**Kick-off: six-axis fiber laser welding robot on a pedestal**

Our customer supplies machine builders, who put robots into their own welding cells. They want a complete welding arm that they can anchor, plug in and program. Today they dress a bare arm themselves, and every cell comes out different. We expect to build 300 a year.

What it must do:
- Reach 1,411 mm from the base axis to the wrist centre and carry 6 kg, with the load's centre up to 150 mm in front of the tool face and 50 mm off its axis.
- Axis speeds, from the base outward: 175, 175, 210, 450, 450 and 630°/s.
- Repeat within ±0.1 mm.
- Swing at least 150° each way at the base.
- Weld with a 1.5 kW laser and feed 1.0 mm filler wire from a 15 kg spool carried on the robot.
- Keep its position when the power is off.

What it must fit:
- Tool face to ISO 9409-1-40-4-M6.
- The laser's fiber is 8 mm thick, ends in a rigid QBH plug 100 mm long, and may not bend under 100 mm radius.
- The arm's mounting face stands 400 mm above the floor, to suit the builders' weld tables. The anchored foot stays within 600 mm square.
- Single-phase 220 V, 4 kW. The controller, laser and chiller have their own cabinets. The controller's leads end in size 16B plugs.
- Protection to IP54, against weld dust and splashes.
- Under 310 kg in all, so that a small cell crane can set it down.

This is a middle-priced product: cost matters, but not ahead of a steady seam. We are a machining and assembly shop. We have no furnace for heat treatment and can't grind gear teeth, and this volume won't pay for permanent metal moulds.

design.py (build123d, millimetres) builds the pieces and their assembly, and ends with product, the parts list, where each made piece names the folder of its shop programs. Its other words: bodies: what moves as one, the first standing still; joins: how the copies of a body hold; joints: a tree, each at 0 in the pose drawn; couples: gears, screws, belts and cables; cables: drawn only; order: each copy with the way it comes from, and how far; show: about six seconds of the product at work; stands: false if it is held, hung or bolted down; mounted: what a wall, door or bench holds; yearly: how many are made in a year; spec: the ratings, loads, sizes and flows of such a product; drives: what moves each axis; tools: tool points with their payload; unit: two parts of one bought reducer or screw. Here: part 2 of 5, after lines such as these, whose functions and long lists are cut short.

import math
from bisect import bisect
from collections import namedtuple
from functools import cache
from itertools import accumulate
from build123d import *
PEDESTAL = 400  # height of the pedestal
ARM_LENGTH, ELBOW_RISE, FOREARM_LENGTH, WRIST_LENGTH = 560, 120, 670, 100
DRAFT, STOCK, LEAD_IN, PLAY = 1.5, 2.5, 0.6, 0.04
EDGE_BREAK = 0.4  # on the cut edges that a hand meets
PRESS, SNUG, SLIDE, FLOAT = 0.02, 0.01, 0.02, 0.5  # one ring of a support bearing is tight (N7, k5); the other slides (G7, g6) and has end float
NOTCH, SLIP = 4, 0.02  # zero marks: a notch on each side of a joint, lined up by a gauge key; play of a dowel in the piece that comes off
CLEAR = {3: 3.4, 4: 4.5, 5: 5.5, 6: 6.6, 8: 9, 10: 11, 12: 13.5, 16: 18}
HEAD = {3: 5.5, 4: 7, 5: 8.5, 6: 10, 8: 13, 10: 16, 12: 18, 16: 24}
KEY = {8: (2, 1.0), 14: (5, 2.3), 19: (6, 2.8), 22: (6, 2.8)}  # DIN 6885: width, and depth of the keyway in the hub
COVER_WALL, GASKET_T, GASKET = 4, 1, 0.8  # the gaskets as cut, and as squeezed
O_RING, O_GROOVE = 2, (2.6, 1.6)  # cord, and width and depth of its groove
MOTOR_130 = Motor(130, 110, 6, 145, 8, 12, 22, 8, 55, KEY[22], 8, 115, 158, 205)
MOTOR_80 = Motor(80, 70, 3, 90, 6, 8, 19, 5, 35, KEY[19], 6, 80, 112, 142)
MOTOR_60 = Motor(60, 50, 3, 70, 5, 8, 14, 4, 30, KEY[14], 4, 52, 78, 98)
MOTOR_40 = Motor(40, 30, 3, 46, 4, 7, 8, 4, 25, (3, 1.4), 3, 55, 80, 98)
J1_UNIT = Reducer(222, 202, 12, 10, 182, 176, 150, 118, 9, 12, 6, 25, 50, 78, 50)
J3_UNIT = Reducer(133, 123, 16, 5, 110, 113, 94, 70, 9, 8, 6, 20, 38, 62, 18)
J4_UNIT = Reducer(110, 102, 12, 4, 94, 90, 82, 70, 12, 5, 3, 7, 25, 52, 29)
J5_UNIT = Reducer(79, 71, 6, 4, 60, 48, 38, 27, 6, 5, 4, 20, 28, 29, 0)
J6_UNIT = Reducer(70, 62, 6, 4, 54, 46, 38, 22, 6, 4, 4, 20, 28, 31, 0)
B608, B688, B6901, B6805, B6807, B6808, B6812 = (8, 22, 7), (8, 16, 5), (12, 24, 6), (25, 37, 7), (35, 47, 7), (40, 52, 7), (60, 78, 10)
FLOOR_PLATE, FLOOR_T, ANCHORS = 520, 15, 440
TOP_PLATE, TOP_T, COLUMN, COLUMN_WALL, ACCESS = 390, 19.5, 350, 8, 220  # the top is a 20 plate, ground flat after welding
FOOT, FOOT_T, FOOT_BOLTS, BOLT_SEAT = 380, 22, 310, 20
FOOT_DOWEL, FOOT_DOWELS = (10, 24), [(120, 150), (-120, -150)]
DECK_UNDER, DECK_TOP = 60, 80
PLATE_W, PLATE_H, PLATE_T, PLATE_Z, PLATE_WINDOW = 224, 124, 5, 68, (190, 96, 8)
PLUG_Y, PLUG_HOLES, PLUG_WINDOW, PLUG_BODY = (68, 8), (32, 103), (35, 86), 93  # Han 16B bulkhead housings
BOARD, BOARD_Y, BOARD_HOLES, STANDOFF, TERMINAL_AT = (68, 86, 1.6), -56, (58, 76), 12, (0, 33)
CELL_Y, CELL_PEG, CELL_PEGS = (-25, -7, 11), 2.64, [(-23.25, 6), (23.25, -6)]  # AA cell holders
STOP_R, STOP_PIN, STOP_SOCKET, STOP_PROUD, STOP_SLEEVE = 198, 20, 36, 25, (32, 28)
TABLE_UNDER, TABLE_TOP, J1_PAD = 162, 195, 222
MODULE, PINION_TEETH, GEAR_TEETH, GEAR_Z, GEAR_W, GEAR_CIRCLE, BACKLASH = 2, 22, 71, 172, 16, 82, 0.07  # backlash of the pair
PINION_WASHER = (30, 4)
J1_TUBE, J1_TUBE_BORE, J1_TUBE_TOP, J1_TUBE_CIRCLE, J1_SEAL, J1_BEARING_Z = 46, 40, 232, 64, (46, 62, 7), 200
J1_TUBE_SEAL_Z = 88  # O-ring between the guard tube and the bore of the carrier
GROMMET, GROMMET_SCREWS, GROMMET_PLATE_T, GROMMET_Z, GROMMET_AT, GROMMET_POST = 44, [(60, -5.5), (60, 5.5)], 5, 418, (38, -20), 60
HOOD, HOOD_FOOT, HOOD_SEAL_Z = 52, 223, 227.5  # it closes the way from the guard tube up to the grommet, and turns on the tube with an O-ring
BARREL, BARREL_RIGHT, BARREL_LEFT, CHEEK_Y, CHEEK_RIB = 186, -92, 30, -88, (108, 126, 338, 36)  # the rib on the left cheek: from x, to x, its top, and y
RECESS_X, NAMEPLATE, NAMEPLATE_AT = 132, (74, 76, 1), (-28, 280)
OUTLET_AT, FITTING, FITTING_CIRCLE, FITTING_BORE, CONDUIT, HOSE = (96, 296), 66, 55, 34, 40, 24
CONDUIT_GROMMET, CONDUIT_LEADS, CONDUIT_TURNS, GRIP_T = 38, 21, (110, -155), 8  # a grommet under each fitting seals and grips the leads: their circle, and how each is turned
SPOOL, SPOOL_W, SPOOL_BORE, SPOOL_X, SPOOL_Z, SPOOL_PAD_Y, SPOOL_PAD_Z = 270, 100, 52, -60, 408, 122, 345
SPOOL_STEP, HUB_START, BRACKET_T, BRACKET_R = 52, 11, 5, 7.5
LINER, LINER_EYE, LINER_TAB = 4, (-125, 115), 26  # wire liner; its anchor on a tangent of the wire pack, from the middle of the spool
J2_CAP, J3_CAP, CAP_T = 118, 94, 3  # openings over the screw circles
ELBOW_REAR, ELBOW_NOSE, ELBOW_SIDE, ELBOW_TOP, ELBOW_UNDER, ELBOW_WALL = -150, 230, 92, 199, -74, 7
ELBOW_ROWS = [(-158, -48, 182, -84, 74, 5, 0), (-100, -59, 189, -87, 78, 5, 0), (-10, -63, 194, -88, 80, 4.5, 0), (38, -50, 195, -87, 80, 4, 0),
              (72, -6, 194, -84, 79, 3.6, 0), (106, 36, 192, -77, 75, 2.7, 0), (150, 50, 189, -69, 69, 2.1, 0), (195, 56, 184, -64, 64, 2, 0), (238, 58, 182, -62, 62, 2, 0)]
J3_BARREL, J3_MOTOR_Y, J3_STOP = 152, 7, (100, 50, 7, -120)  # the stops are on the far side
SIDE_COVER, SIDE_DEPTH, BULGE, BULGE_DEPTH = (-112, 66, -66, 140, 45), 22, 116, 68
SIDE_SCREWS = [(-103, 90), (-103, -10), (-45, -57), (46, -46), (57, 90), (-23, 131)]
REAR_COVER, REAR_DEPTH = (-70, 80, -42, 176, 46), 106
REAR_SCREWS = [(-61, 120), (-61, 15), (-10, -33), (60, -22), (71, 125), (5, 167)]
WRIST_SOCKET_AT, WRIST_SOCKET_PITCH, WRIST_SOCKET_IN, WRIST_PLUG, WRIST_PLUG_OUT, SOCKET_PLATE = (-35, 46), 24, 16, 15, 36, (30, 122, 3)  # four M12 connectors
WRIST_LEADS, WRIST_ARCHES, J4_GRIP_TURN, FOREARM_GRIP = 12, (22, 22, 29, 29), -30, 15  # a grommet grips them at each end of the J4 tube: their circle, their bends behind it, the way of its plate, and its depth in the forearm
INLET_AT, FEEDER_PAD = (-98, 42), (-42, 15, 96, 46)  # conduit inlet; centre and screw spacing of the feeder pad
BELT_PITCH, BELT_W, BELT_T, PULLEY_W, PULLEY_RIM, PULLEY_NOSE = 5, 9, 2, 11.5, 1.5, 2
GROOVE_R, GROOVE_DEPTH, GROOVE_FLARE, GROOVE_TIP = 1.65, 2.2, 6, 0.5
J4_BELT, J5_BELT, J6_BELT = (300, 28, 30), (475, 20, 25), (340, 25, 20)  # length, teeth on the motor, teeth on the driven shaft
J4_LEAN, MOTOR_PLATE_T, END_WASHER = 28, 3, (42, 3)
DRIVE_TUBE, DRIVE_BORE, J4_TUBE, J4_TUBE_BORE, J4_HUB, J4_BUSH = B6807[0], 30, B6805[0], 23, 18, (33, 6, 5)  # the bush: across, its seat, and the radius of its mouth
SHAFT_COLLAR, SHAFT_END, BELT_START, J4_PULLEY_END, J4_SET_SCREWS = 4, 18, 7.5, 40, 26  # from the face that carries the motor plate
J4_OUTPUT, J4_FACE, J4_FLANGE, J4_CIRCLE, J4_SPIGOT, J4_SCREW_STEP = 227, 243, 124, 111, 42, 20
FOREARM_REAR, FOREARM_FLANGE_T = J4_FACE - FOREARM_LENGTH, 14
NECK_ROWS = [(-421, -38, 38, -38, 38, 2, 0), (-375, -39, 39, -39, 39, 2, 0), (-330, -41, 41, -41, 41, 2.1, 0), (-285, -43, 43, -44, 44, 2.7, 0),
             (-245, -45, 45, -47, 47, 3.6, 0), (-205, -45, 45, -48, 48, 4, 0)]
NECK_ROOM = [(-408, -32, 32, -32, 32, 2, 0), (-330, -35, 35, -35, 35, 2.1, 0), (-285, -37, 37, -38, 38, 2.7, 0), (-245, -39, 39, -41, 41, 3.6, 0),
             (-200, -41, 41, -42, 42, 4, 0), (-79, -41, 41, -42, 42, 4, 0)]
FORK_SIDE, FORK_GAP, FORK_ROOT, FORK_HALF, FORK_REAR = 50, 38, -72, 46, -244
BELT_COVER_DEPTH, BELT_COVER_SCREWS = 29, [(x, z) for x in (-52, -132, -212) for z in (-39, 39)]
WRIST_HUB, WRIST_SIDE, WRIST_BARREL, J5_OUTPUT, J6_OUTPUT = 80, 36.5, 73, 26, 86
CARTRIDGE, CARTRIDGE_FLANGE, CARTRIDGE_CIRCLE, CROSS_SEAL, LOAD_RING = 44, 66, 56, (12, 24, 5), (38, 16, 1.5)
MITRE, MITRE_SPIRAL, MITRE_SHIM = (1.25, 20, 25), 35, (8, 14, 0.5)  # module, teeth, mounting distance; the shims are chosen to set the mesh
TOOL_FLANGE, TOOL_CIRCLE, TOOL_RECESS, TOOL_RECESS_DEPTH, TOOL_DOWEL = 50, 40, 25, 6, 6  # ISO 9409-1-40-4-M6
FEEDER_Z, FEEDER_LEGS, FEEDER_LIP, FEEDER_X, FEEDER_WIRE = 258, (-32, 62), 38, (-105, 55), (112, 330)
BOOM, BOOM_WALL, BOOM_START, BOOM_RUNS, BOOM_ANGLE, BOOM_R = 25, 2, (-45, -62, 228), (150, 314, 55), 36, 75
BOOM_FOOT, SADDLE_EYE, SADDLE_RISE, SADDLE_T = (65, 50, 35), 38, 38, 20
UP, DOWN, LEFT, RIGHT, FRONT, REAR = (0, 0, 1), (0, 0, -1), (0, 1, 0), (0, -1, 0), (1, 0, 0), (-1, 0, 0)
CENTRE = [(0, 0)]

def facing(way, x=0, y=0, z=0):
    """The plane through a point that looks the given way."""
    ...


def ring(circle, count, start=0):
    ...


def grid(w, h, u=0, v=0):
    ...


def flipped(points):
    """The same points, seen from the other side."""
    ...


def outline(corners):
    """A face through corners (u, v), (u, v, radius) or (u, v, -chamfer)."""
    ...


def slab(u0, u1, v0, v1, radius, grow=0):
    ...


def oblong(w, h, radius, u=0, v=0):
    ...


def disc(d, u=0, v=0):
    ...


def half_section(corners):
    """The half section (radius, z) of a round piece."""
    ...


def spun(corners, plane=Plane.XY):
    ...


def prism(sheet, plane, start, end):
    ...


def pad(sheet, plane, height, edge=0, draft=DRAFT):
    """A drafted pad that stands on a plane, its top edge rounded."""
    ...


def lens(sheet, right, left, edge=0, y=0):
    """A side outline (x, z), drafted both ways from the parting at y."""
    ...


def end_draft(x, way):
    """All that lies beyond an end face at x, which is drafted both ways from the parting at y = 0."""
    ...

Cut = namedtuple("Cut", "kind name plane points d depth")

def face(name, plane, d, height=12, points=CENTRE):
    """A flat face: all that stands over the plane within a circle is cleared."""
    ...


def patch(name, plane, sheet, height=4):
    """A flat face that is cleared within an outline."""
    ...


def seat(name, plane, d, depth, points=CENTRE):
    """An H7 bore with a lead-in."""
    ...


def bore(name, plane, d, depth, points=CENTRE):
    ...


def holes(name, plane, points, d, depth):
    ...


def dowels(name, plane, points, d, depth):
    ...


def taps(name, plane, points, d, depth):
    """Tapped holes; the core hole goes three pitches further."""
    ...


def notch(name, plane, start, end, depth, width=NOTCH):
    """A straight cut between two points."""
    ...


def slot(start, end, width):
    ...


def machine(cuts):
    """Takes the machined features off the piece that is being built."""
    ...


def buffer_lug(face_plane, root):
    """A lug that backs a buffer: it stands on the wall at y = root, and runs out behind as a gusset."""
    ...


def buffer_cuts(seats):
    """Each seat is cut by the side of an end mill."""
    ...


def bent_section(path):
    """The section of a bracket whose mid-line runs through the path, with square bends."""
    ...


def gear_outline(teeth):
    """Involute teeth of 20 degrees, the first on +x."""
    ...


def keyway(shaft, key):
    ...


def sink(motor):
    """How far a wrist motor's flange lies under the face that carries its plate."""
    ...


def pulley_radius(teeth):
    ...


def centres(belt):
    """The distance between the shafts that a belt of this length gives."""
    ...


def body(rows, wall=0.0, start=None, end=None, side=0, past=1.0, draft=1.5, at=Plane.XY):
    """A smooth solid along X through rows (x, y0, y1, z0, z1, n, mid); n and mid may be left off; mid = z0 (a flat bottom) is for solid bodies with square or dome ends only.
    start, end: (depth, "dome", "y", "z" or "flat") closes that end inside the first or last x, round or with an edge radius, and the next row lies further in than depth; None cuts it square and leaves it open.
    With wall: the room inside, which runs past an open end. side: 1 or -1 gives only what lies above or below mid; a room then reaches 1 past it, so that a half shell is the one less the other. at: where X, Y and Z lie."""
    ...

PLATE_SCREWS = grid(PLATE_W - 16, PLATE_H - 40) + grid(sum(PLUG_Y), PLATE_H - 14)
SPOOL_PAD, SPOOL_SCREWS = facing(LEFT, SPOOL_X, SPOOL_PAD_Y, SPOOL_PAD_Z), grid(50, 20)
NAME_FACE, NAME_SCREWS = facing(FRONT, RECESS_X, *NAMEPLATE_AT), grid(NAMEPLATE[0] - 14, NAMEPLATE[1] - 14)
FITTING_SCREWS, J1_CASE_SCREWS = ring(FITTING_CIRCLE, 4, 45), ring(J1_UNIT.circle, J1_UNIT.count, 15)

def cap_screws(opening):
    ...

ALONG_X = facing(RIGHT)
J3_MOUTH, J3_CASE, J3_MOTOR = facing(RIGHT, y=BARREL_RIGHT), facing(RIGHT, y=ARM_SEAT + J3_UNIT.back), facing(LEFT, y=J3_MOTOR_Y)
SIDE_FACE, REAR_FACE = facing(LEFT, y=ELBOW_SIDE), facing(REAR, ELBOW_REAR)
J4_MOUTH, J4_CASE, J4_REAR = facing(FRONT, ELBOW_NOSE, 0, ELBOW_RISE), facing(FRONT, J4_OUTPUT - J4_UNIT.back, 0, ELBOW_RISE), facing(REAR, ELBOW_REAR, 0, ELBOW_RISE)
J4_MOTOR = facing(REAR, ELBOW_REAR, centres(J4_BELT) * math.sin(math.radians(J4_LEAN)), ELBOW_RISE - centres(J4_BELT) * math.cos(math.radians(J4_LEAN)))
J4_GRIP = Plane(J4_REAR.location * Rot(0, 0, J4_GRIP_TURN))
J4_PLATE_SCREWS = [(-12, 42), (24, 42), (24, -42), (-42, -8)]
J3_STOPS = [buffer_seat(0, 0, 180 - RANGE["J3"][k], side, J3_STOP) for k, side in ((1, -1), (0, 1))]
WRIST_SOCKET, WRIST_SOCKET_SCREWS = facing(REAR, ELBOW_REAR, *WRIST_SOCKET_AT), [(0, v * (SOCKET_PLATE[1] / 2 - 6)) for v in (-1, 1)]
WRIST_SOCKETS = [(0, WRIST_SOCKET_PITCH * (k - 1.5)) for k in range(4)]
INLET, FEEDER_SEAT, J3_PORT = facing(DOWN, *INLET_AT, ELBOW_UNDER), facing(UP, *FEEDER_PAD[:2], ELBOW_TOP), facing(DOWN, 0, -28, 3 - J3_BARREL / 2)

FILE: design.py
ELBOW_CUTS = [
    face("barrel, arm side", J3_MOUTH, J3_BARREL + 4, 5),
    bore("J3 reducer recess", J3_MOUTH, J3_UNIT.flange + 2, J3_UNIT.back - J3_UNIT.proud),
    seat("J3 reducer pilot", J3_CASE, J3_UNIT.pilot, J3_UNIT.length - J3_UNIT.back + 2),
    taps("J3 case screws", J3_CASE, ring(J3_UNIT.circle, J3_UNIT.count), 5, 14),
    notch("J3 zero mark", J3_MOUTH, (J3_UNIT.flange / 2 - 2, 0), (J3_BARREL / 2 + 2, 0), 5),
    *buffer_cuts(J3_STOPS),
    face("side cover face", SIDE_FACE, 400),
    taps("side cover screws", SIDE_FACE, flipped(SIDE_SCREWS), 5, 11),
    patch("J3 motor seat", J3_MOTOR, oblong(MOTOR_80.frame + 4, MOTOR_80.frame + 4, 15)),
    seat("J3 motor pilot", J3_MOTOR, MOTOR_80.pilot, 22),
    taps("J3 motor screws", J3_MOTOR, ring(MOTOR_80.circle, 4, 45), 6, 14),
    face("rear face", REAR_FACE, 500),
    seat("drive tube bearing", J4_REAR, B6807[1] + SLIDE, 15),
    taps("J4 motor plate screws", J4_MOTOR, J4_PLATE_SCREWS, 4, 9),
    taps("wrist socket screws", WRIST_SOCKET, WRIST_SOCKET_SCREWS, 4, 9),
    taps("grommet posts", J4_GRIP, GROMMET_SCREWS, 5, 9),
    taps("rear cover screws", REAR_FACE, flipped(REAR_SCREWS), 5, 10),
    face("nose", J4_MOUTH, 200),
    bore("J4 reducer recess", J4_MOUTH, J4_UNIT.flange + 2, ELBOW_NOSE - J4_CASE.origin.X),
    seat("J4 reducer pilot", J4_CASE, J4_UNIT.pilot, 28),
    taps("J4 case screws", J4_CASE, ring(J4_UNIT.circle, J4_UNIT.count), 4, 14),
    notch("J4 zero mark", J4_MOUTH, (J4_UNIT.flange / 2 - 2, 0), (J4_FLANGE / 2 + 3, 0), 5),
    face("feeder pad", FEEDER_SEAT, 200),
    taps("feeder bracket screws", FEEDER_SEAT, grid(*FEEDER_PAD[2:]), 6, 22),
    face("conduit pad", INLET, 112, 5),
    bore("conduit inlet", INLET, FITTING_BORE, 44),
    seat("conduit grommet", INLET, CONDUIT_GROMMET, GRIP_T),
    taps("conduit fitting screws", INLET, FITTING_SCREWS, 4, 10),
    face("J3 grease port seat", J3_PORT, 18, 5),
    taps("J3 grease port", J3_PORT, CENTRE, 10, 24),
]


@cache
def elbow_skin():
    r, right = J3_BARREL / 2, BARREL_RIGHT - STOCK
    with BuildPart() as skin:
        add(body(ELBOW_ROWS, at=ALONG_X) - [end_draft(ELBOW_REAR - 4.5, -1), end_draft(ELBOW_NOSE + 4, 1)])
        add(spun([(0, right), (r - 2, right), (r + 0.5, 0), (r, 16, 10), (0, 16)], facing(LEFT)))
        add(pad(slab(*SIDE_COVER, grow=3), facing(RIGHT), ELBOW_SIDE + STOCK).mirror(Plane.XZ))
        add([buffer_lug(plane, -22) for plane in J3_STOPS])
        add(lens(oblong(FEEDER_PAD[2] + 28, 36, 5, FEEDER_PAD[0], ELBOW_TOP - 14), FEEDER_PAD[3] / 2 + 11 - FEEDER_PAD[1], FEEDER_PAD[3] / 2 + 11 + FEEDER_PAD[1], 3))
        add(pad(oblong(FITTING + 6, 44, 6, INLET_AT[0], ELBOW_UNDER + 17.5), facing(RIGHT), INLET_AT[1] + FITTING / 2 + 3, 3).mirror(Plane.XZ))
    return skin.part


@cache
def elbow_cores():
    """The room inside with its openings to the side, the rear and the nose, and the J3 gear room."""
    mouth, recess, room, nose = BARREL_RIGHT - STOCK, J3_UNIT.flange / 2 - 2, J3_UNIT.pilot / 2 - 3, J4_UNIT.pilot / 2 - 3
    with BuildPart() as inside:
        add(body(ELBOW_ROWS, ELBOW_WALL, at=ALONG_X).split(facing(FRONT, ELBOW_REAR + 14)).split(facing(REAR, J4_CASE.origin.X - 27)))
        add(prism(slab(*SIDE_COVER, grow=-7), facing(RIGHT), 15 - ELBOW_SIDE, -22))
        add(spun([(0, -90), (J3_BARREL / 2 - 5, -90), (J3_BARREL / 2 - 5, J3_MOTOR_Y - 3, 5), (0, J3_MOTOR_Y - 3)], facing(LEFT)), mode=Mode.SUBTRACT)
        add(pad(oblong(MOTOR_80.frame + 2, MOTOR_80.frame + 2, 14), J3_MOTOR.offset(-4), 4 + STOCK, draft=5), mode=Mode.SUBTRACT)
        add(pad(slab(*SIDE_COVER, grow=-17), facing(RIGHT, y=-60), ELBOW_SIDE - 30, draft=2).mirror(Plane.XZ))
        add(spun([(0, 160), (nose, 160), (nose, J4_CASE.origin.X + 3), (J4_UNIT.flange / 2 - 2, J4_CASE.origin.X + 3), (J4_UNIT.flange / 2 - 2, ELBOW_NOSE + 35), (0, ELBOW_NOSE + 38)], facing(FRONT, z=ELBOW_RISE)))
        add(prism(slab(-33, 37, -33, 33, 6), J4_MOTOR, -18, 8))
        add(prism(slot(WRIST_SOCKETS[0], WRIST_SOCKETS[-1], SOCKET_PLATE[0] - 7), WRIST_SOCKET, -18, 8))
        add(spun([(0, -16), (B6807[1] / 2 + 5, -16), (B6807[1] / 2 - 4, -10), (0, -10)], J4_REAR))  # lead-in for the drive tube's bearing
    gears = spun([(0, mouth - 25), (recess - 2, mouth - 25), (recess, mouth), (recess, J3_CASE.origin.Y - 3), (room, J3_CASE.origin.Y - 3), (room, J3_MOTOR_Y - 21, 6),
                  (31, J3_MOTOR_Y - 21), (31, J3_MOTOR_Y + STOCK), (0, J3_MOTOR_Y + STOCK)], facing(LEFT))
    return [inside.part, gears]


def make_elbow_housing():
    with BuildPart() as elbow:
        add(elbow_skin())
        add(elbow_cores(), mode=Mode.SUBTRACT)
        machine(ELBOW_CUTS)
    return elbow.part


# ================================================================ Forearm and wrist head
FOREARM_FACE, FORK_LEFT, FORK_RIGHT = facing(REAR, FOREARM_REAR), facing(LEFT, y=FORK_SIDE), facing(RIGHT, y=-FORK_SIDE)
J5_MOTOR, J6_MOTOR = facing(LEFT, -centres(J5_BELT), FORK_SIDE), facing(RIGHT, -centres(J6_BELT), -FORK_SIDE)
J5_CASE, J5_PLATE_SCREWS, J6_PLATE_SCREWS = facing(LEFT, y=J5_OUTPUT + J5_UNIT.front), grid(84, 46, -1), grid(62, 48)
# The flange screws stand above and below, where a long straight driver passes over the whole wrist.
FOREARM_SCREWS = [p for step in (-1, 0, 1) for p in ring(J4_CIRCLE, 2, 90 + step * J4_SCREW_STEP)]
FOREARM_DOWEL = [(-J4_CIRCLE / 2, 0)]
J5_OUTPUT_SCREWS, CARTRIDGE_SCREWS = ring(J5_UNIT.out_circle, J5_UNIT.out_count), ring(CARTRIDGE_CIRCLE, 4, 45)
FOREARM_CUTS = [
    face("flange", FOREARM_FACE, 160),
    seat("pilot", FOREARM_FACE, J4_SPIGOT, FOREARM_GRIP),
    holes("flange screws", FOREARM_FACE, FOREARM_SCREWS, CLEAR[6], FOREARM_FLANGE_T + 3),
    dowels("dowel", FOREARM_FACE, FOREARM_DOWEL, TOOL_DOWEL + SLIP, 8),
    Cut("back", "screw seat behind the flange", FOREARM_FACE.offset(-FOREARM_FLANGE_T), CENTRE, J4_CIRCLE - 12, 4),
    face("left side", FORK_LEFT, 600),
    bore("J5 reducer recess", FORK_LEFT, J5_UNIT.flange + 1, FORK_SIDE - J5_CASE.origin.Y),
    seat("J5 reducer pilot", J5_CASE, J5_UNIT.nose, 9),
    taps("J5 case screws", J5_CASE, ring(J5_UNIT.circle, J5_UNIT.count), 4, 10),
    taps("J5 motor plate screws", J5_MOTOR, J5_PLATE_SCREWS, 4, 12),
    taps("left cover screws", FORK_LEFT, BELT_COVER_SCREWS, 4, 8),
    face("right side", FORK_RIGHT, 600),
    seat("cartridge", FORK_RIGHT, CARTRIDGE, 13),
    taps("cartridge screws", FORK_RIGHT, CARTRIDGE_SCREWS, 4, 14),
    taps("J6 motor plate screws", J6_MOTOR, J6_PLATE_SCREWS, 4, 12),
    taps("right cover screws", FORK_RIGHT, BELT_COVER_SCREWS, 4, 8),
    notch("J5 zero mark", facing(UP, z=FORK_HALF + 1), (0, 3 - FORK_GAP), (0, 5 - FORK_SIDE), 4),
]


def fork_outline(grow=0):
    half = FORK_HALF + grow
    return outline([(FORK_REAR - grow, -half, 26 + grow), (half, -half, half), (half, half, half), (FORK_REAR - grow, half, 26 + grow)])


@cache
def forearm_skin():
    rear, front = FOREARM_REAR - STOCK, FOREARM_REAR + FOREARM_FLANGE_T
    with BuildPart() as skin:
        add(body(NECK_ROWS, draft=0, at=ALONG_X))
        add(lens(fork_outline(1.5), FORK_SIDE + STOCK, FORK_SIDE + STOCK))
        add(spun([(0, rear - 3), (J4_FLANGE / 2, rear - 3), (J4_FLANGE / 2, front + 1.5), (42, front + 3, 6), (36, front + 16), (0, front + 17)], facing(FRONT)))
        add(end_draft(rear - 1.5, -1), mode=Mode.SUBTRACT)
    return skin.part


@cache
def forearm_cores():
    """The hollow with its motor windows, and the gap of the fork."""
    with BuildPart() as hollow:
        add(body(NECK_ROOM, draft=0, at=ALONG_X))
        add(spun([(0, FOREARM_REAR - 36), (J4_SPIGOT / 2 - 3, FOREARM_REAR - 33), (J4_SPIGOT / 2 - 3, NECK_ROOM[0][0] + 5), (0, NECK_ROOM[0][0] + 5)], facing(FRONT)))
        add(pad(slab(-38, 35, -34, 34, 7), J5_MOTOR.offset(-30), 55))
        add(pad(slab(-25, 25, -24, 28, 7), J6_MOTOR.offset(-25), 50))
        add(pad(oblong(73, 62, 20, J5_MOTOR.origin.X - 5), FORK_RIGHT.offset(-28), 52))  # the encoders reach through the far walls
        add(pad(oblong(38, 46, 12, J6_MOTOR.origin.X, -4), FORK_LEFT.offset(-26), 50))
    gap = lens(slab(FORK_ROOT - 30, 72, -72, 72, 20), FORK_GAP + 5, FORK_GAP + 5) & prism(slab(FORK_ROOT, 120, -FORK_GAP, FORK_GAP, 8), Plane.XY, -90, 90)
    return [hollow.part, gap]


def make_forearm():
    with BuildPart() as forearm:
        add(forearm_skin())
        add(forearm_cores(), mode=Mode.SUBTRACT)
        machine(FOREARM_CUTS)
    return forearm.part


J6_CASE, J5_SEAT, J5_FLOOR = facing(FRONT, J6_OUTPUT - J6_UNIT.back), facing(LEFT, y=J5_OUTPUT + 3), facing(RIGHT, y=J5_OUTPUT - 5)
MITRE_PORTS = [facing(way, 0, -8, way[2] * WRIST_HUB / 2) for way in (UP, DOWN)]
HEAD_CUTS = [
    face("left side", facing(LEFT, y=WRIST_SIDE), 160),
    bore("room for the J5 reducer", facing(LEFT, y=WRIST_SIDE), J5_UNIT.nose + 2, WRIST_SIDE - J5_SEAT.origin.Y),
    seat("J5 output pilot", J5_SEAT, J5_UNIT.output, 3),
    holes("J5 output screws", J5_SEAT.offset(-3), J5_OUTPUT_SCREWS, CLEAR[J5_UNIT.out_screw], 8),
    face("right side", facing(RIGHT, y=-WRIST_SIDE), 160),
    seat("support bearing", facing(RIGHT, y=-WRIST_SIDE), B6808[1] - PRESS, B6808[2]),
    bore("gear room", facing(RIGHT, y=B6808[2] - WRIST_SIDE), B6808[1] - 4, WRIST_SIDE - B6808[2] + J5_FLOOR.origin.Y),
    face("J6 reducer face", J6_CASE, 120),
    seat("J6 reducer pilot", J6_CASE, J6_UNIT.pilot, 5),
    bore("way for the mitre gear", J6_CASE.offset(-5), 34, J6_CASE.origin.X - 5),
    taps("J6 case screws", J6_CASE, ring(J6_UNIT.circle, J6_UNIT.count), 4, 10),
    notch("J6 zero mark", J6_CASE, (0, 2 - J6_UNIT.flange / 2), (0, -WRIST_BARREL / 2 - 3), 8),
    notch("J5 zero mark", facing(UP, z=WRIST_HUB / 2), (0, -WRIST_SIDE - 3), (0, 8 - WRIST_SIDE), 4),
    *(taps(name, plane, CENTRE, 10, 19) for name, plane in zip(("grease inlet", "grease outlet"), MITRE_PORTS)),
]


@cache
def wrist_head_skin():
    r, side, front = WRIST_HUB / 2, WRIST_SIDE + STOCK, J6_CASE.origin.X + STOCK
    with BuildPart() as skin:
        revolve(facing(LEFT) * half_section([(0, -side), (r - 1.2, -side), (r, 0), (r - 1.2, side), (0, side)]), Axis.Y)
        revolve(facing(FRONT) * half_section([(0, 0), (WRIST_BARREL / 2 - 1, 0), (WRIST_BARREL / 2, front), (WRIST_BARREL / 2, front + 2), (0, front + 2)]), Axis.X)
        add(end_draft(front + 1, 1), mode=Mode.SUBTRACT)
    return skin.part


def wrist_head_core():
    """It leaves stock in the gear room and in the way to the J6 reducer."""
    room, way = B6808[1] / 2 - 5, 14
    return spun([(0, -WRIST_SIDE - 25), (room - 1.5, -WRIST_SIDE - 25), (room, J5_FLOOR.origin.Y - 3, 4), (0, J5_FLOOR.origin.Y - 3)], facing(LEFT)) + spun(
        [(0, 0), (way, 0), (way, J6_CASE.origin.X + 25), (0, J6_CASE.origin.X + 29)], facing(FRONT))


def make_wrist_head():
    with BuildPart() as head:
        add(wrist_head_skin())
        machine(HEAD_CUTS)
    return head.part


# ================================================================ Covers and gaskets
Cover = namedtuple("Cover", "edge depth radius screws screw seat")
SIDE = Cover(lambda grow: slab(*SIDE_COVER[:2], -SIDE_COVER[3], -SIDE_COVER[2], SIDE_COVER[4], grow), SIDE_DEPTH, 12, flipped(SIDE_SCREWS), 5, 10)
BACK = Cover(lambda grow: slab(*REAR_COVER[:2], -REAR_COVER[3], -REAR_COVER[2], REAR_COVER[4], grow), REAR_DEPTH, 26, flipped(REAR_SCREWS), 5, 61)
BELT = Cover(lambda grow: fork_outline(grow - 0.5), BELT_COVER_DEPTH, 19, BELT_COVER_SCREWS, 4, 9)


def cover_cuts(cover):
    return [face("rim", facing(DOWN), 600), holes("screw holes", facing(DOWN), flipped(cover.screws), CLEAR[cover.screw], cover.seat + 1)]


def notches(cover):
    """Each screw head lies in a notch that runs out through the nearest side: its two ends."""
    edge = cover.edge(12).outer_wire()
    return [(Vector(p), edge.closest_points(Vector(p))[0]) for p in cover.screws]


def cover_room(cover):
    rim = facing(UP, z=-STOCK)
    with BuildPart() as room:
        add(pad(cover.edge(-COVER_WALL), rim, cover.depth + STOCK - COVER_WALL, cover.radius - COVER_WALL, 2))
        with BuildSketch(Plane.XY.offset(cover.depth)):  # screw bosses
            for inner, outer in notches(cover):
                SlotCenterPoint((inner + outer) / 2, outer, HEAD[cover.screw] + 6 + cover.depth / 16)
        extrude(amount=-cover.depth - STOCK, taper=DRAFT, mode=Mode.SUBTRACT)
        if cover is SIDE:
            add(pad(disc(BULGE - 2 * COVER_WALL), facing(UP, z=10), BULGE_DEPTH - COVER_WALL - 10, 18, 3))
    return max(room.solids(), key=lambda s: s.volume)


def cover_skin(cover):
    with BuildPart() as skin:
        add(pad(cover.edge(0), facing(UP, z=-STOCK), cover.depth + STOCK, cover.radius, 2))
        if cover is SIDE:
            add(pad(disc(BULGE), facing(UP, z=10), BULGE_DEPTH - 10, 18 + COVER_WALL, 3))
    return skin.part


def make_cover(cover):
    with BuildPart() as shell:
        add(cover_skin(cover))
        add(cover_room(cover), mode=Mode.SUBTRACT)
        machine(cover_cuts(cover))
        with BuildSketch(Plane.XY.offset(cover.seat)):
            for inner, outer in notches(cover):
                SlotCenterPoint((inner + outer) / 2, outer, 2 * cover.screw)
        extrude(amount=cover.depth + 0.5 - cover.seat, mode=Mode.SUBTRACT)
    return shell.part

def make_gasket(cover):
    with BuildPart() as gasket:
        with BuildSketch():
            add(cover.edge(-0.5))
            add(cover.edge(-5.5), mode=Mode.SUBTRACT)
            with Locations(*cover.screws):
                Circle(HEAD[cover.screw] / 2 + 3)
                Circle(CLEAR[cover.screw] / 2, mode=Mode.SUBTRACT)
        extrude(amount=GASKET_T)
    return gasket.part


def make_side_cover():
    return make_cover(SIDE)


def make_rear_cover():
    return make_cover(BACK)


def make_belt_cover():
    return make_cover(BELT)


def make_side_gasket():
    return make_gasket(SIDE)


def make_rear_gasket():
    return make_gasket(BACK)


def make_belt_gasket():
    return make_gasket(BELT)


def make_connector_gasket():
    with BuildPart() as gasket:
        with BuildSketch():
            RectangleRounded(PLATE_W - 1, PLATE_H - 1, 6)
            RectangleRounded(PLATE_WINDOW[0] + 2, PLATE_WINDOW[1] + 2, PLATE_WINDOW[2], mode=Mode.SUBTRACT)
            with Locations(*PLATE_SCREWS):
                Circle(CLEAR[5] / 2, mode=Mode.SUBTRACT)
        extrude(amount=GASKET_T)
    return gasket.part


# ================================================================ Pedestal: a welded column
FLOOR_PLATE_CUTS = [holes("M16 bonded anchors", facing(UP, z=FLOOR_T), grid(ANCHORS, ANCHORS), CLEAR[16], FLOOR_T)]


def outer_edges(plate):
    return [edge for side in plate.faces().filter_by(Plane.XY) for edge in side.outer_wire().edges()]


def make_floor_plate():
    with BuildPart() as plate:
        with BuildSketch():
            RectangleRounded(FLOOR_PLATE, FLOOR_PLATE, 30)
            Circle(ACCESS / 2, mode=Mode.SUBTRACT)
        extrude(amount=FLOOR_T)
        machine(FLOOR_PLATE_CUTS)
        mouths = [edge for edge in plate.edges().group_by(Axis.Z)[-1].filter_by(GeomType.CIRCLE) if edge.radius < CLEAR[16]]
        chamfer(outer_edges(plate) + mouths, EDGE_BREAK)
    return plate.part


def make_column():
    with BuildPart() as column:
        with BuildSketch():
            RectangleRounded(COLUMN, COLUMN, 2 * COLUMN_WALL)
            RectangleRounded(COLUMN - 2 * COLUMN_WALL, COLUMN - 2 * COLUMN_WALL, COLUMN_WALL, mode=Mode.SUBTRACT)
        extrude(amount=PEDESTAL - FLOOR_T - TOP_T)
    return column.part


TOP_PLATE_CUTS = [taps("foot bolts", facing(UP, z=TOP_T), grid(FOOT_BOLTS, FOOT_BOLTS), 16, TOP_T + 4), dowels("foot dowels", facing(UP, z=TOP_T), FOOT_DOWELS, FOOT_DOWEL[0], TOP_T + 1)]


def make_top_plate():
    with BuildPart() as plate:
        with BuildSketch():
            RectangleRounded(TOP_PLATE, TOP_PLATE, 30)
            Circle(ACCESS / 2, mode=Mode.SUBTRACT)
        extrude(amount=TOP_T)
        chamfer(outer_edges(plate), EDGE_BREAK)
        machine(TOP_PLATE_CUTS)
    return plate.part


# ================================================================ Laser-cut plates and brackets
PLUG_SCREWS = [p for u in PLUG_Y for p in grid(*PLUG_HOLES, u)]
GROMMET_POSTS = [(GROMMET_AT[0] - v, GROMMET_AT[1] + u) for u, v in GROMMET_SCREWS]
CONNECTOR_PLATE_CUTS = [taps("plug screws", facing(UP, z=PLATE_T), PLUG_SCREWS, 4, PLATE_T + 2), taps("standoffs", facing(UP, z=PLATE_T), grid(*BOARD_HOLES, BOARD_Y), 3, PLATE_T + 2),
                        taps("grommet posts", facing(UP, z=PLATE_T), flipped(GROMMET_POSTS), 5, PLATE_T + 2)]


def make_connector_plate():
    with BuildPart() as plate:
        with BuildSketch():
            RectangleRounded(PLATE_W, PLATE_H, 6)
            with Locations(*[(u, 0) for u in PLUG_Y]):
                RectangleRounded(*PLUG_WINDOW, 2, mode=Mode.SUBTRACT)
            with Locations(*PLATE_SCREWS):
                Circle(CLEAR[5] / 2, mode=Mode.SUBTRACT)
        extrude(amount=PLATE_T)
        machine(CONNECTOR_PLATE_CUTS)
    return plate.part


def make_battery_board():
    with BuildPart() as board:
        with BuildSketch():
            Rectangle(*BOARD[:2])
            with GridLocations(*BOARD_HOLES, 2, 2):
                Circle(1.6, mode=Mode.SUBTRACT)
            with Locations(*((0, y) for y in CELL_Y)), Locations(*CELL_PEGS):
                Circle(CELL_PEG / 2, mode=Mode.SUBTRACT)
        extrude(amount=BOARD[2])
    return board.part


def make_nameplate():
    with BuildPart() as plate:
        with BuildSketch():
            RectangleRounded(*NAMEPLATE[:2], 3)
            with Locations(*NAME_SCREWS):
                Circle(CLEAR[3] / 2, mode=Mode.SUBTRACT)
        extrude(amount=NAMEPLATE[2])
    return plate.part


def make_cap(opening):
    with BuildPart() as cap:
        with BuildSketch():
            Circle(opening / 2 + 12)
            with Locations(*cap_screws(opening)):
                Circle(CLEAR[4] / 2, mode=Mode.SUBTRACT)
        extrude(amount=CAP_T)
    return cap.part


def make_shoulder_cap():
    return make_cap(J2_CAP)


def make_elbow_cap():
    return make_cap(J3_CAP)


def make_grommet_plate():
    r, end = GROMMET / 2 + 5, GROMMET_SCREWS[-1][0] + 7
    with BuildPart() as plate:
        with BuildSketch():
            Circle(r)
            add(slab(0, end, -12, 12, 4))
            Circle(GROMMET / 2, mode=Mode.SUBTRACT)
            with Locations(*GROMMET_SCREWS):
                Circle(CLEAR[5] / 2, mode=Mode.SUBTRACT)
        extrude(amount=GROMMET_PLATE_T)
    return plate.part


def make_wrist_socket_plate():
    with BuildPart() as plate:
        with BuildSketch():
            RectangleRounded(*SOCKET_PLATE[:2], 8)
            with Locations(*WRIST_SOCKETS):
                Circle(8.15, mode=Mode.SUBTRACT)  # M16 x 1.5 panel sockets
            with Locations(*WRIST_SOCKET_SCREWS):
                Circle(CLEAR[4] / 2, mode=Mode.SUBTRACT)
        extrude(amount=SOCKET_PLATE[2])
    return plate.part


# A motor plate carries its motor on a boss that reaches into the casting. Its slots lie along the belt, which is tensioned by sliding it.
MotorPlate = namedtuple("MotorPlate", "edge boss motor screws slide")
J4_PLATE = MotorPlate(outline([(-20, 50, 6), (32, 50, 6), (32, -50, 6), (12, -50, 6), (-32, -32, 6), (-50, -16, 6), (-50, 2, 6)]), 60, MOTOR_60, J4_PLATE_SCREWS, 90 - J4_LEAN)
J5_PLATE = MotorPlate(oblong(97, 60, 6, -1), 60, MOTOR_60, J5_PLATE_SCREWS, 0)
J6_PLATE = MotorPlate(oblong(76, 60, 5), 42, MOTOR_40, J6_PLATE_SCREWS, 0)


def motor_boss(plate):
    return oblong(plate.boss, plate.boss, 6)


def plate_slots(plate):
    return [[(u + du, v + dv) for du, dv in ring(3, 2, plate.slide)] for u, v in plate.screws]


def motor_plate_cuts(plate):
    m, boss = plate.motor, facing(DOWN, z=-sink(plate.motor))
    return [seat("motor pilot", boss, m.pilot, sink(m) + MOTOR_PLATE_T), taps("motor screws", boss, ring(m.circle, 4, 45), m.screw, sink(m) + MOTOR_PLATE_T + 2)]


def make_motor_plate(plate):
    with BuildPart() as mount:
        extrude(plate.edge, MOTOR_PLATE_T)
        extrude(motor_boss(plate), -sink(plate.motor))
        for ends in plate_slots(plate):
            extrude(slot(*ends, CLEAR[4]), MOTOR_PLATE_T, mode=Mode.SUBTRACT)
        machine(motor_plate_cuts(plate))
    return mount.part


def make_j4_motor_plate():
    return make_motor_plate(J4_PLATE)


def make_j5_motor_plate():
    return make_motor_plate(J5_PLATE)


def make_j6_motor_plate():
    return make_motor_plate(J6_PLATE)


def make_load_ring():
    """It spreads the load of the J5 output screws over the casting."""
    with BuildPart() as washer:
        with BuildSketch():
            Circle(LOAD_RING[0] / 2)
            Circle(LOAD_RING[1] / 2, mode=Mode.SUBTRACT)
            with Locations(*J5_OUTPUT_SCREWS):
                Circle(CLEAR[J5_UNIT.out_screw] / 2, mode=Mode.SUBTRACT)
        extrude(amount=LOAD_RING[2])
    return washer.part


def make_washer(d, thickness, screw):
    with BuildPart() as washer:
        with BuildSketch():
            Circle(d / 2)
            Circle(CLEAR[screw] / 2, mode=Mode.SUBTRACT)
        extrude(amount=thickness)
    return washer.part


def make_end_washer():
    """It is also the pulley's outer rim: with it off, the belt slides on."""
    return make_washer(*END_WASHER, 4)


def make_j6_end_washer():
    return make_washer(*END_WASHER, MOTOR_40.end_screw)


def make_pinion_washer():
    return make_washer(*PINION_WASHER, MOTOR_130.end_screw)


# A bracket is a mid-line (y, z) with square bends, drawn out along x.
Bracket = namedtuple("Bracket", "path width cuts")
HALF_T, SPOOL_SEAT = BRACKET_T / 2, SPOOL_PAD_Y + SPOOL_STEP + BRACKET_T
SPINDLE_Z, LINER_Y = SPOOL_Z - SPOOL_PAD_Z, SPOOL_STEP + BRACKET_T + HUB_START + SPOOL_W / 2
LINER_Z = SPINDLE_Z + LINER_EYE[1]
LINER_SEAT = facing(UP, LINER_EYE[0], LINER_Y, LINER_Z + HALF_T)
SPOOL_BRACKET = Bracket([(HALF_T, -22), (HALF_T, 35.5), (HALF_T + SPOOL_STEP, 35.5), (HALF_T + SPOOL_STEP, LINER_Z), (LINER_Y + LINER_TAB / 2, LINER_Z)], 76, [
    holes("turret screws", facing(LEFT, y=BRACKET_T), SPOOL_SCREWS, CLEAR[8], BRACKET_T),
    holes("spindle", facing(LEFT, 0, SPOOL_STEP + BRACKET_T, SPINDLE_Z), CENTRE, CLEAR[12], BRACKET_T),
    taps("liner union", LINER_SEAT, CENTRE, 6, BRACKET_T + 2)])
FEEDER_MID, LIP_Z = sum(FEEDER_X) / 2, FEEDER_Z - ELBOW_TOP - HALF_T
FEEDER_BOLTS = grid(FEEDER_X[1] - FEEDER_X[0] - 30, FEEDER_LEGS[1] - FEEDER_LEGS[0] + 50, 0, sum(FEEDER_LEGS) / 2)
FOOT_SCREWS = [(BOOM_START[0] + BOOM_FOOT[0] / 2 + u - FEEDER_MID, BOOM_START[2] - ELBOW_TOP) for u in (-20, 20)]
FEEDER_BRACKET = Bracket([(FEEDER_LEGS[0] - FEEDER_LIP, LIP_Z), (FEEDER_LEGS[0], LIP_Z), (FEEDER_LEGS[0], HALF_T), (FEEDER_LEGS[1], HALF_T), (FEEDER_LEGS[1], LIP_Z), (FEEDER_LEGS[1] + FEEDER_LIP, LIP_Z)],
                         FEEDER_X[1] - FEEDER_X[0], [
    holes("elbow screws", facing(UP, z=BRACKET_T), grid(*FEEDER_PAD[2:], FEEDER_PAD[0] - FEEDER_MID, FEEDER_PAD[1]), CLEAR[6], BRACKET_T),
    holes("feeder bolts", facing(UP, z=LIP_Z + HALF_T), FEEDER_BOLTS, CLEAR[6], BRACKET_T),
    holes("boom foot screws", facing(RIGHT, y=FEEDER_LEGS[0] - HALF_T), FOOT_SCREWS, CLEAR[6], BRACKET_T),
    holes("way for the driver", facing(RIGHT, y=FEEDER_LEGS[1] - HALF_T), FOOT_SCREWS, 12, BRACKET_T)])


def make_bracket(bracket):
    with BuildPart() as part:
        extrude(Plane.YZ * bent_section(bracket.path), bracket.width / 2, both=True)
        ends = [e for e in part.edges().filter_by(GeomType.LINE) if abs(e.length - BRACKET_T) < 1e-3 and min(math.dist((e.center().Y, e.center().Z), bracket.path[k]) for k in (0, -1)) < 0.1]
        fillet(ends, 6)
        machine(bracket.cuts)
    return part.part


def spool_bracket_outline(low, rise, top):
    """Seen along the spindle, from low to top: behind the spool it goes on as an arm to the liner's anchor. rise lifts the spindle's leg, for the flat piece."""
    half, z, near, far = SPOOL_BRACKET.width / 2, SPINDLE_Z + rise, LINER_EYE[0] + LINER_TAB / 2, LINER_EYE[0] - LINER_TAB / 2
    knee = LINER_Z + rise - 26
    return outline([(-half, low, 6), (half, low, 6), (half, z + 30, 12), (-half + 8, z + 30, 20), (near, knee, 6), (near, top), (far, top), (far, knee - 14, 20), (-half, z - 4, 10)])


def make_spool_bracket():
    with BuildPart() as bracket:
        extrude(Plane.YZ * bent_section(SPOOL_BRACKET.path), LINER_TAB - LINER_EYE[0], both=True)
        extrude(Plane.XZ * spool_bracket_outline(SPOOL_BRACKET.path[0][1], 0, LINER_Z + BRACKET_T), 2 * LINER_Y, both=True, mode=Mode.INTERSECT)
        machine(SPOOL_BRACKET.cuts)
    return bracket.part


def make_feeder_bracket():
    return make_bracket(FEEDER_BRACKET)


# ================================================================ Turned pieces
J1_TUBE_FLANGE, J1_TUBE_COLLAR = 5, J1_UNIT.bore - PLAY
J1_TUBE_GROOVE = J1_TUBE_SEAL_Z - DECK_UNDER + J1_TUBE_FLANGE
J1_TUBE_CUTS = [holes("flange screws", facing(DOWN), ring(J1_TUBE_CIRCLE, 4, 45), CLEAR[5], J1_TUBE_FLANGE)]


def j1_tube_blank():
    """The collar centres the tube in the carrier, so that its stem runs true in the lip seal. Both mouths are rounded for the leads."""
    top, r, inside, collar = J1_TUBE_TOP - DECK_UNDER + J1_TUBE_FLANGE, J1_TUBE / 2 - PLAY, J1_TUBE_BORE / 2, J1_TUBE_COLLAR / 2
    return [(inside, 0, 5), (J1_TUBE_CIRCLE / 2 + 7, 0, -0.5), (J1_TUBE_CIRCLE / 2 + 7, J1_TUBE_FLANGE, -0.5), (collar, J1_TUBE_FLANGE),
            (collar, J1_TUBE_GROOVE + 5), (r, J1_TUBE_GROOVE + 9), (r, top, -LEAD_IN), (inside, top, 2)]


def make_j1_guard_tube():
    with BuildPart() as tube:
        revolve(half_section(j1_tube_blank()), Axis.Z)
        revolve(half_section(grid(2 * O_GROOVE[1], O_GROOVE[0], J1_TUBE_COLLAR / 2, J1_TUBE_GROOVE)), Axis.Z, mode=Mode.SUBTRACT)
        machine(J1_TUBE_CUTS)
    return tube.part


def j1_hood_blank():
    """Its skirt goes over the end of the guard tube, and its head over the lip of the grommet."""
    r, inside, skirt, step, top = HOOD / 2, GROMMET / 2, J1_TUBE / 2 + 0.15, J1_TUBE_TOP + 1 - HOOD_FOOT, GROMMET_Z - HOOD_FOOT
    return [(skirt, 0, -LEAD_IN), (r, 0), (r, top), (inside, top, -LEAD_IN), (inside, step), (skirt, step)]


def make_j1_hood():
    with BuildPart() as hood:
        revolve(half_section(j1_hood_blank()), Axis.Z)
        revolve(half_section(grid(2 * O_GROOVE[1], O_GROOVE[0], J1_TUBE / 2, HOOD_SEAL_Z - HOOD_FOOT)), Axis.Z, mode=Mode.SUBTRACT)
    return hood.part


GEAR_BORE, PINION_H = 64, MOTOR_130.tip - MOTOR_130.collar + 1
PINION_W = GEAR_Z + GEAR_W + 2 - (J1_PAD - MOTOR_130.tip - 1)
CENTRE_GEAR_CUTS = [holes("screws", facing(UP, z=GEAR_W), ring(GEAR_CIRCLE, 6), CLEAR[6], GEAR_W)]


def centre_gear_blank():
    tip = MODULE * (GEAR_TEETH + 2) / 2
    return [(GEAR_BORE / 2, 0, -LEAD_IN), (tip, 0), (tip, GEAR_W), (GEAR_BORE / 2, GEAR_W, -LEAD_IN)]


def pinion_blank():
    tip, hub, inside = MODULE * (PINION_TEETH + 2) / 2, 18, MOTOR_130.shaft / 2
    return [(inside, 0, -LEAD_IN), (tip, 0), (tip, PINION_W), (hub, PINION_W), (hub, PINION_H, -0.5), (inside, PINION_H, -LEAD_IN)]


def make_gear(blank, teeth, width):
    """Finish-hobbed in quenched and tempered steel, so that no quench spoils the flanks; they bear 530 MPa at the motor's peak."""
    with BuildPart() as gear:
        revolve(half_section(blank), Axis.Z)
        extrude(disc(MODULE * (teeth + 4)), width, mode=Mode.SUBTRACT)
        extrude(gear_outline(teeth), width)
        inside = blank[0][0]
        revolve(half_section([(0, 0), (inside + LEAD_IN, 0), (inside, LEAD_IN), (inside, blank[-1][1] - LEAD_IN), (inside + LEAD_IN, blank[-1][1]), (0, blank[-1][1])]), Axis.Z, mode=Mode.SUBTRACT)
    return gear.part


def make_centre_gear():
    with BuildPart() as gear:
        add(make_gear(centre_gear_blank(), GEAR_TEETH, GEAR_W))
        machine(CENTRE_GEAR_CUTS)
    return gear.part


def make_pinion():
    with BuildPart() as pinion:
        add(make_gear(pinion_blank(), PINION_TEETH, PINION_W))
        extrude(keyway(MOTOR_130.shaft, MOTOR_130.key), PINION_H, mode=Mode.SUBTRACT)
    return pinion.part


PULLEY_H, WRIST_SHAFT = PULLEY_NOSE + PULLEY_RIM + PULLEY_W, B608[0]

# The hub of a motor's pulley reaches through the motor plate to the collar of the shaft.
Pulley = namedtuple("Pulley", "teeth shaft key hub")
J4_MOTOR_PULLEY, J5_MOTOR_PULLEY, J6_MOTOR_PULLEY = (Pulley(belt[1], m.shaft, m.key, sink(m)) for belt, m in ((J4_BELT, MOTOR_60), (J5_BELT, MOTOR_60), (J6_BELT, MOTOR_40)))
WRIST_PULLEY, CROSS_SHAFT_PULLEY = (Pulley(belt[2], WRIST_SHAFT, KEY[WRIST_SHAFT], 0) for belt in (J5_BELT, J6_BELT))


def pulley_blank(pulley):
    r, inside = pulley_radius(pulley.teeth), pulley.shaft / 2
    nose = inside + (4 if pulley.hub else 2)
    return [(inside, -pulley.hub, -0.3), (nose, -pulley.hub), (nose, PULLEY_NOSE), (r + 2.5, PULLEY_NOSE), (r + 2.5, PULLEY_NOSE + PULLEY_RIM), (r, PULLEY_NOSE + PULLEY_RIM), (r, PULLEY_H), (inside, PULLEY_H, -0.3)]


def groove_flank(teeth, off=0):
    """One side of the HTD 5M groove on +x, or of a path beside it: the root, both ends of the flank, and the middle and the end of the rounded tip."""
    r = pulley_radius(teeth)
    root, flank = Vector(r - GROOVE_DEPTH + GROOVE_R, 0), Vector(FRONT).rotate(Axis.Z, GROOVE_FLARE)
    out = flank.rotate(Axis.Z, 90)
    beside = root + out * (GROOVE_R + GROOVE_TIP)
    tip = beside + flank * (math.sqrt((r - GROOVE_TIP) ** 2 - beside.dot(out) ** 2) - beside.dot(flank))
    return [root - Vector(GROOVE_R - off, 0), root + out * (GROOVE_R - off), *(tip + way.normalized() * (GROOVE_TIP + off) for way in (-out, tip.normalized() - out, tip))]


def grooves(teeth):
    """The gaps that take the teeth of an HTD 5M belt."""
    root, *left = groove_flank(teeth)
    right, mouth = [Vector(p.X, -p.Y) for p in left], left[-1] * 1.1
    with BuildSketch() as gap:
        with BuildLine():
            ThreePointArc(right[0], root, left[0])
            for side in (left, right):
                Line(*side[:2])
                ThreePointArc(*side[1:])
            Polyline(left[-1], mouth, (mouth.X, -mouth.Y), right[-1])
        make_face()
    return [gap.face().rotate(Axis.Z, 360 * k / teeth) for k in range(teeth)]


def make_pulley(pulley):
    gaps = [prism(gap, Plane.XY, PULLEY_H - PULLEY_W, PULLEY_H) for gap in grooves(pulley.teeth)]
    with BuildPart() as wheel:
        revolve(half_section(pulley_blank(pulley)), Axis.Z)
        add(gaps, mode=Mode.SUBTRACT)
        extrude(Pos(0, 0, -pulley.hub) * keyway(pulley.shaft, pulley.key), pulley.hub + PULLEY_H, mode=Mode.SUBTRACT)
    return wheel.part


def make_j4_motor_pulley():
    return make_pulley(J4_MOTOR_PULLEY)


def make_j5_motor_pulley():
    return make_pulley(J5_MOTOR_PULLEY)


def make_j6_motor_pulley():
    return make_pulley(J6_MOTOR_PULLEY)


def make_wrist_pulley():
    return make_pulley(WRIST_PULLEY)


def make_cross_shaft_pulley():
    return make_pulley(CROSS_SHAFT_PULLEY)


J4_PULLEY_H, J4_PULLEY_HUB, TUBE_FLAT = J4_PULLEY_END - BELT_START, 51, DRIVE_TUBE / 2 - 1
J4_PULLEY_CUTS = [taps("set screw", facing(way, *(J4_PULLEY_HUB / 2 * c for c in way[:2]), J4_SET_SCREWS - BELT_START), CENTRE, 5, 11) for way in (FRONT, LEFT)]


def j4_pulley_blank():
    r, hub, inside, ring_r = pulley_radius(J4_BELT[2]), J4_PULLEY_HUB / 2, DRIVE_TUBE / 2, (B6805[1] - PRESS) / 2
    return [(inside, 0, -LEAD_IN), (r, 0), (r, PULLEY_W), (r + 3.5, PULLEY_W), (r + 3.5, PULLEY_W + PULLEY_RIM), (hub, PULLEY_W + PULLEY_RIM), (hub, J4_PULLEY_H, -0.5),
            (ring_r, J4_PULLEY_H, -0.4), (ring_r, J4_PULLEY_H - B6805[2]), (inside, J4_PULLEY_H - B6805[2])]


def make_j4_pulley():
    gaps = [prism(gap, Plane.XY, 0, PULLEY_W) for gap in grooves(J4_BELT[2])]
    with BuildPart() as pulley:
        revolve(half_section(j4_pulley_blank()), Axis.Z)
        add(gaps, mode=Mode.SUBTRACT)
        machine(J4_PULLEY_CUTS)
    return pulley.part


# The drive tube runs from the floor of the J4 unit's hub to the pulley behind the housing.
DRIVE_FRONT = J4_OUTPUT - J4_UNIT.length - 1
DRIVE_LENGTH = DRIVE_FRONT - ELBOW_REAR + J4_PULLEY_END - B6805[2] - 2
DRIVE_FLATS = (J4_HUB / 2, DRIVE_FRONT - ELBOW_REAR + J4_SET_SCREWS)


def drive_tube_blank():
    r, inside, shoulder = DRIVE_TUBE / 2, DRIVE_BORE / 2, DRIVE_FRONT - ELBOW_REAR - B6807[2] - 1
    return [(inside, 0), (r - 0.01, 0, -LEAD_IN), (r - 0.01, J4_HUB + 1), (r + 1, J4_HUB + 1), (r + 1, shoulder), (r + SNUG / 2, shoulder),
            (r + SNUG / 2, shoulder + B6807[2]), (r - 0.035, shoulder + B6807[2] + 1), (r - 0.035, DRIVE_LENGTH, -LEAD_IN), (inside, DRIVE_LENGTH)]


def make_drive_tube():
    with BuildPart() as tube:
        revolve(half_section(drive_tube_blank()), Axis.Z)
        for way in (FRONT, LEFT):  # flats for the set screws
            for z in DRIVE_FLATS:
                extrude(facing(way, TUBE_FLAT * way[0], TUBE_FLAT * way[1], z) * oblong(20, 6, 0), 3, mode=Mode.SUBTRACT)
    return tube.part


J4_TUBE_END = J4_PULLEY_END + 1 + J4_BUSH[1]
J4_TUBE_LENGTH = J4_FACE + 4 - ELBOW_REAR + J4_TUBE_END


def j4_tube_blank():
    r, inside = (J4_TUBE - SLIDE) / 2, J4_TUBE_BORE / 2
    return [(inside, 0, -0.3), (r, 0, -0.4), (r, J4_TUBE_LENGTH, -0.4), (inside, J4_TUBE_LENGTH, -0.3)]


def make_j4_guard_tube():
    return make_turned(j4_tube_blank())


def j4_bush_blank():
    """It covers the end of the guard tube with a bell mouth."""
    (d, seat_h, mouth), tube, inside = J4_BUSH, J4_TUBE / 2 - 0.05, J4_TUBE_BORE / 2 - 0.2
    return [(tube, -seat_h, -0.4), (d / 2, -seat_h, -0.4), (d / 2, mouth, -0.4), (inside, mouth, mouth - 0.5), (inside, 0), (tube, 0)]


def make_j4_tube_bush():
    return make_turned(j4_bush_blank())


def stop_pin_blank():
    r = (STOP_PIN - PLAY) / 2
    return [(0, -STOP_SOCKET), (r, -STOP_SOCKET, -1), (r, STOP_PROUD, -1), (0, STOP_PROUD)]


def make_stop_pin():
    return make_turned(stop_pin_blank())


J4_FLANGE_H = J4_FACE - J4_OUTPUT
J4_OUTPUT_SCREWS = ring(J4_UNIT.out_circle, J4_UNIT.out_count)
J4_FLANGE_FACE, J4_POCKETS = facing(UP, z=J4_FLANGE_H), 6
J4_FLANGE_CUTS = [holes("screw pockets", J4_FLANGE_FACE, J4_OUTPUT_SCREWS, 10, J4_POCKETS), holes("output screws", J4_FLANGE_FACE.offset(-J4_POCKETS), J4_OUTPUT_SCREWS, CLEAR[J4_UNIT.out_screw], J4_FLANGE_H - J4_POCKETS),
                  taps("forearm screws", J4_FLANGE_FACE, FOREARM_SCREWS, 6, J4_FLANGE_H - 2), dowels("dowel", J4_FLANGE_FACE, FOREARM_DOWEL, TOOL_DOWEL, 8),
                  notch("J4 zero mark", J4_FLANGE_FACE, (J4_FLANGE / 2 - 2, 0), (J4_FLANGE / 2 + 3, 0), J4_FLANGE_H - 3.5)]


def j4_flange_blank():
    inside, pilot, spigot = J4_TUBE / 2 + 0.025, J4_UNIT.output / 2, J4_SPIGOT / 2 - PLAY / 2
    return [(inside, 0, -LEAD_IN), (pilot, 0), (pilot, -2, -0.4), (pilot + 3, -2), (pilot + 3, 4), (J4_FLANGE / 2, 4, -0.5), (J4_FLANGE / 2, J4_FLANGE_H, -0.5), (spigot, J4_FLANGE_H),
            (spigot, J4_FLANGE_H + 4, -LEAD_IN), (inside, J4_FLANGE_H + 4, -LEAD_IN)]


def make_turned(blank, cuts=()):
    with BuildPart() as piece:
        revolve(half_section(blank), Axis.Z)
        machine(cuts)
    return piece.part


def make_j4_flange():
    return make_turned(j4_flange_blank(), J4_FLANGE_CUTS)


# The cartridge carries the cross shaft of J6 inside, and the support bearing of the wrist head outside. A lip seal in its nose keeps the gears' grease from the bearings and the belt.
MITRE_COLLAR = MITRE[2] + MITRE_SHIM[2]
CARTRIDGE_START = MITRE_COLLAR + 1
CARTRIDGE_SEAT = FORK_SIDE - CARTRIDGE_START
CARTRIDGE_H = CARTRIDGE_SEAT + SHAFT_COLLAR
CROSS_BEARINGS = (CROSS_SEAL[2] + FLOAT, CARTRIDGE_H - B608[2])
CARTRIDGE_CUTS = [holes("flange screws", facing(UP, z=CARTRIDGE_H), CARTRIDGE_SCREWS, CLEAR[4], CARTRIDGE_H - CARTRIDGE_SEAT)]


def cartridge_blank():
    seat_r, nose, r, shoulder = (B608[1] - PRESS / 2) / 2, (B6808[0] - SLIDE) / 2, CARTRIDGE / 2 - PLAY / 2, WRIST_SIDE + FLOAT - CARTRIDGE_START
    seal_r, floor = CROSS_SEAL[1] / 2, CROSS_BEARINGS[0] + B608[2]
    return [(seal_r, 0, -LEAD_IN), (nose, 0, -LEAD_IN), (nose, shoulder), (r, shoulder, -LEAD_IN), (r, CARTRIDGE_SEAT), (CARTRIDGE_FLANGE / 2, CARTRIDGE_SEAT), (CARTRIDGE_FLANGE / 2, CARTRIDGE_H, -0.5),
            (seat_r, CARTRIDGE_H, -0.4), (seat_r, CROSS_BEARINGS[1]), (seat_r - 1.5, CROSS_BEARINGS[1]), (seat_r - 1.5, floor), (seat_r, floor), (seat_r, CROSS_SEAL[2], -0.4), (seal_r, CROSS_SEAL[2])]


def make_cartridge():
    return make_turned(cartridge_blank(), CARTRIDGE_CUTS)


CROSS_START, MITRE_SCREW, MITRE_FLAT, MITRE_HUB, CROSS_KEY = 10, 20.5, 3.5, 10, 8
CROSS_LENGTH = FORK_SIDE + SHAFT_END - CROSS_START
CROSS_KEY_Z, CROSS_CUTS = CROSS_LENGTH - 6.5, [taps("end screw", facing(UP, z=CROSS_LENGTH), CENTRE, MOTOR_40.end_screw, 10)]


def cross_shaft_blank():
    """Bearings, spacer and pulley slide on, and the end screw clamps them against the collar, on which the lip seal runs."""
    r, track, collar, shoulder = B608[0] / 2 - 0.005, CROSS_SEAL[0] / 2, MITRE_COLLAR - CROSS_START, CARTRIDGE_START + CROSS_BEARINGS[0] - CROSS_START
    return [(0, 0), (r, 0, -0.4), (r, collar), (track, collar), (track, shoulder, -LEAD_IN), (r, shoulder), (r, CROSS_LENGTH, -0.4), (0, CROSS_LENGTH)]


def make_cross_shaft():
    with BuildPart() as shaft:
        revolve(half_section(cross_shaft_blank()), Axis.Z)
        machine(CROSS_CUTS)
        extrude(facing(FRONT, MITRE_FLAT, 0, MITRE_SCREW - CROSS_START) * oblong(10, 5, 0), 2, mode=Mode.SUBTRACT)
        with BuildSketch(facing(FRONT, B608[0] / 2 - 1.2, 0, CROSS_KEY_Z)):
            SlotOverall(CROSS_KEY, KEY[8][0], rotation=90)
        extrude(amount=2, mode=Mode.SUBTRACT)
    return shaft.part


def spacer_blank():
    inside, length = B608[0] / 2 + 0.1, CROSS_BEARINGS[1] - CROSS_BEARINGS[0] - B608[2]
    return [(inside, 0), (5.5, 0), (5.5, length), (inside, length)]


def make_spacer():
    return make_turned(spacer_blank())


TOOL_H, TOOL_SCREWS, DOWEL_AT = WRIST_LENGTH - J6_OUTPUT, ring(TOOL_CIRCLE, 4, 45), [(0, TOOL_CIRCLE / 2)]
J6_OUTPUT_SCREWS = ring(J6_UNIT.out_circle, J6_UNIT.out_count)
TOOL_FLANGE_CUTS = [holes("screw pockets", facing(UP, z=TOOL_H), J6_OUTPUT_SCREWS, 7.5, TOOL_H - 4), holes("output screws", facing(UP, z=4), J6_OUTPUT_SCREWS, CLEAR[4], 4),
                    taps("tool screws", facing(UP, z=TOOL_H), TOOL_SCREWS, 6, 9), dowels("dowel", facing(UP, z=TOOL_H), DOWEL_AT, TOOL_DOWEL, 8),
                    notch("J6 zero mark", facing(UP, z=TOOL_H), (0, -TOOL_FLANGE / 2), (0, -TOOL_FLANGE / 2 - 3), 8)]


def tool_flange_blank():
    pilot, recess = J6_UNIT.output / 2, TOOL_RECESS / 2
    return [(0, 0), (pilot, 0), (pilot, -3, -0.4), (TOOL_FLANGE / 2, -3, -0.5), (TOOL_FLANGE / 2, TOOL_H, -0.5), (recess, TOOL_H, -0.4), (recess, TOOL_H - TOOL_RECESS_DEPTH), (0, TOOL_H - TOOL_RECESS_DEPTH)]


def make_tool_flange():
    return make_turned(tool_flange_blank(), TOOL_FLANGE_CUTS)
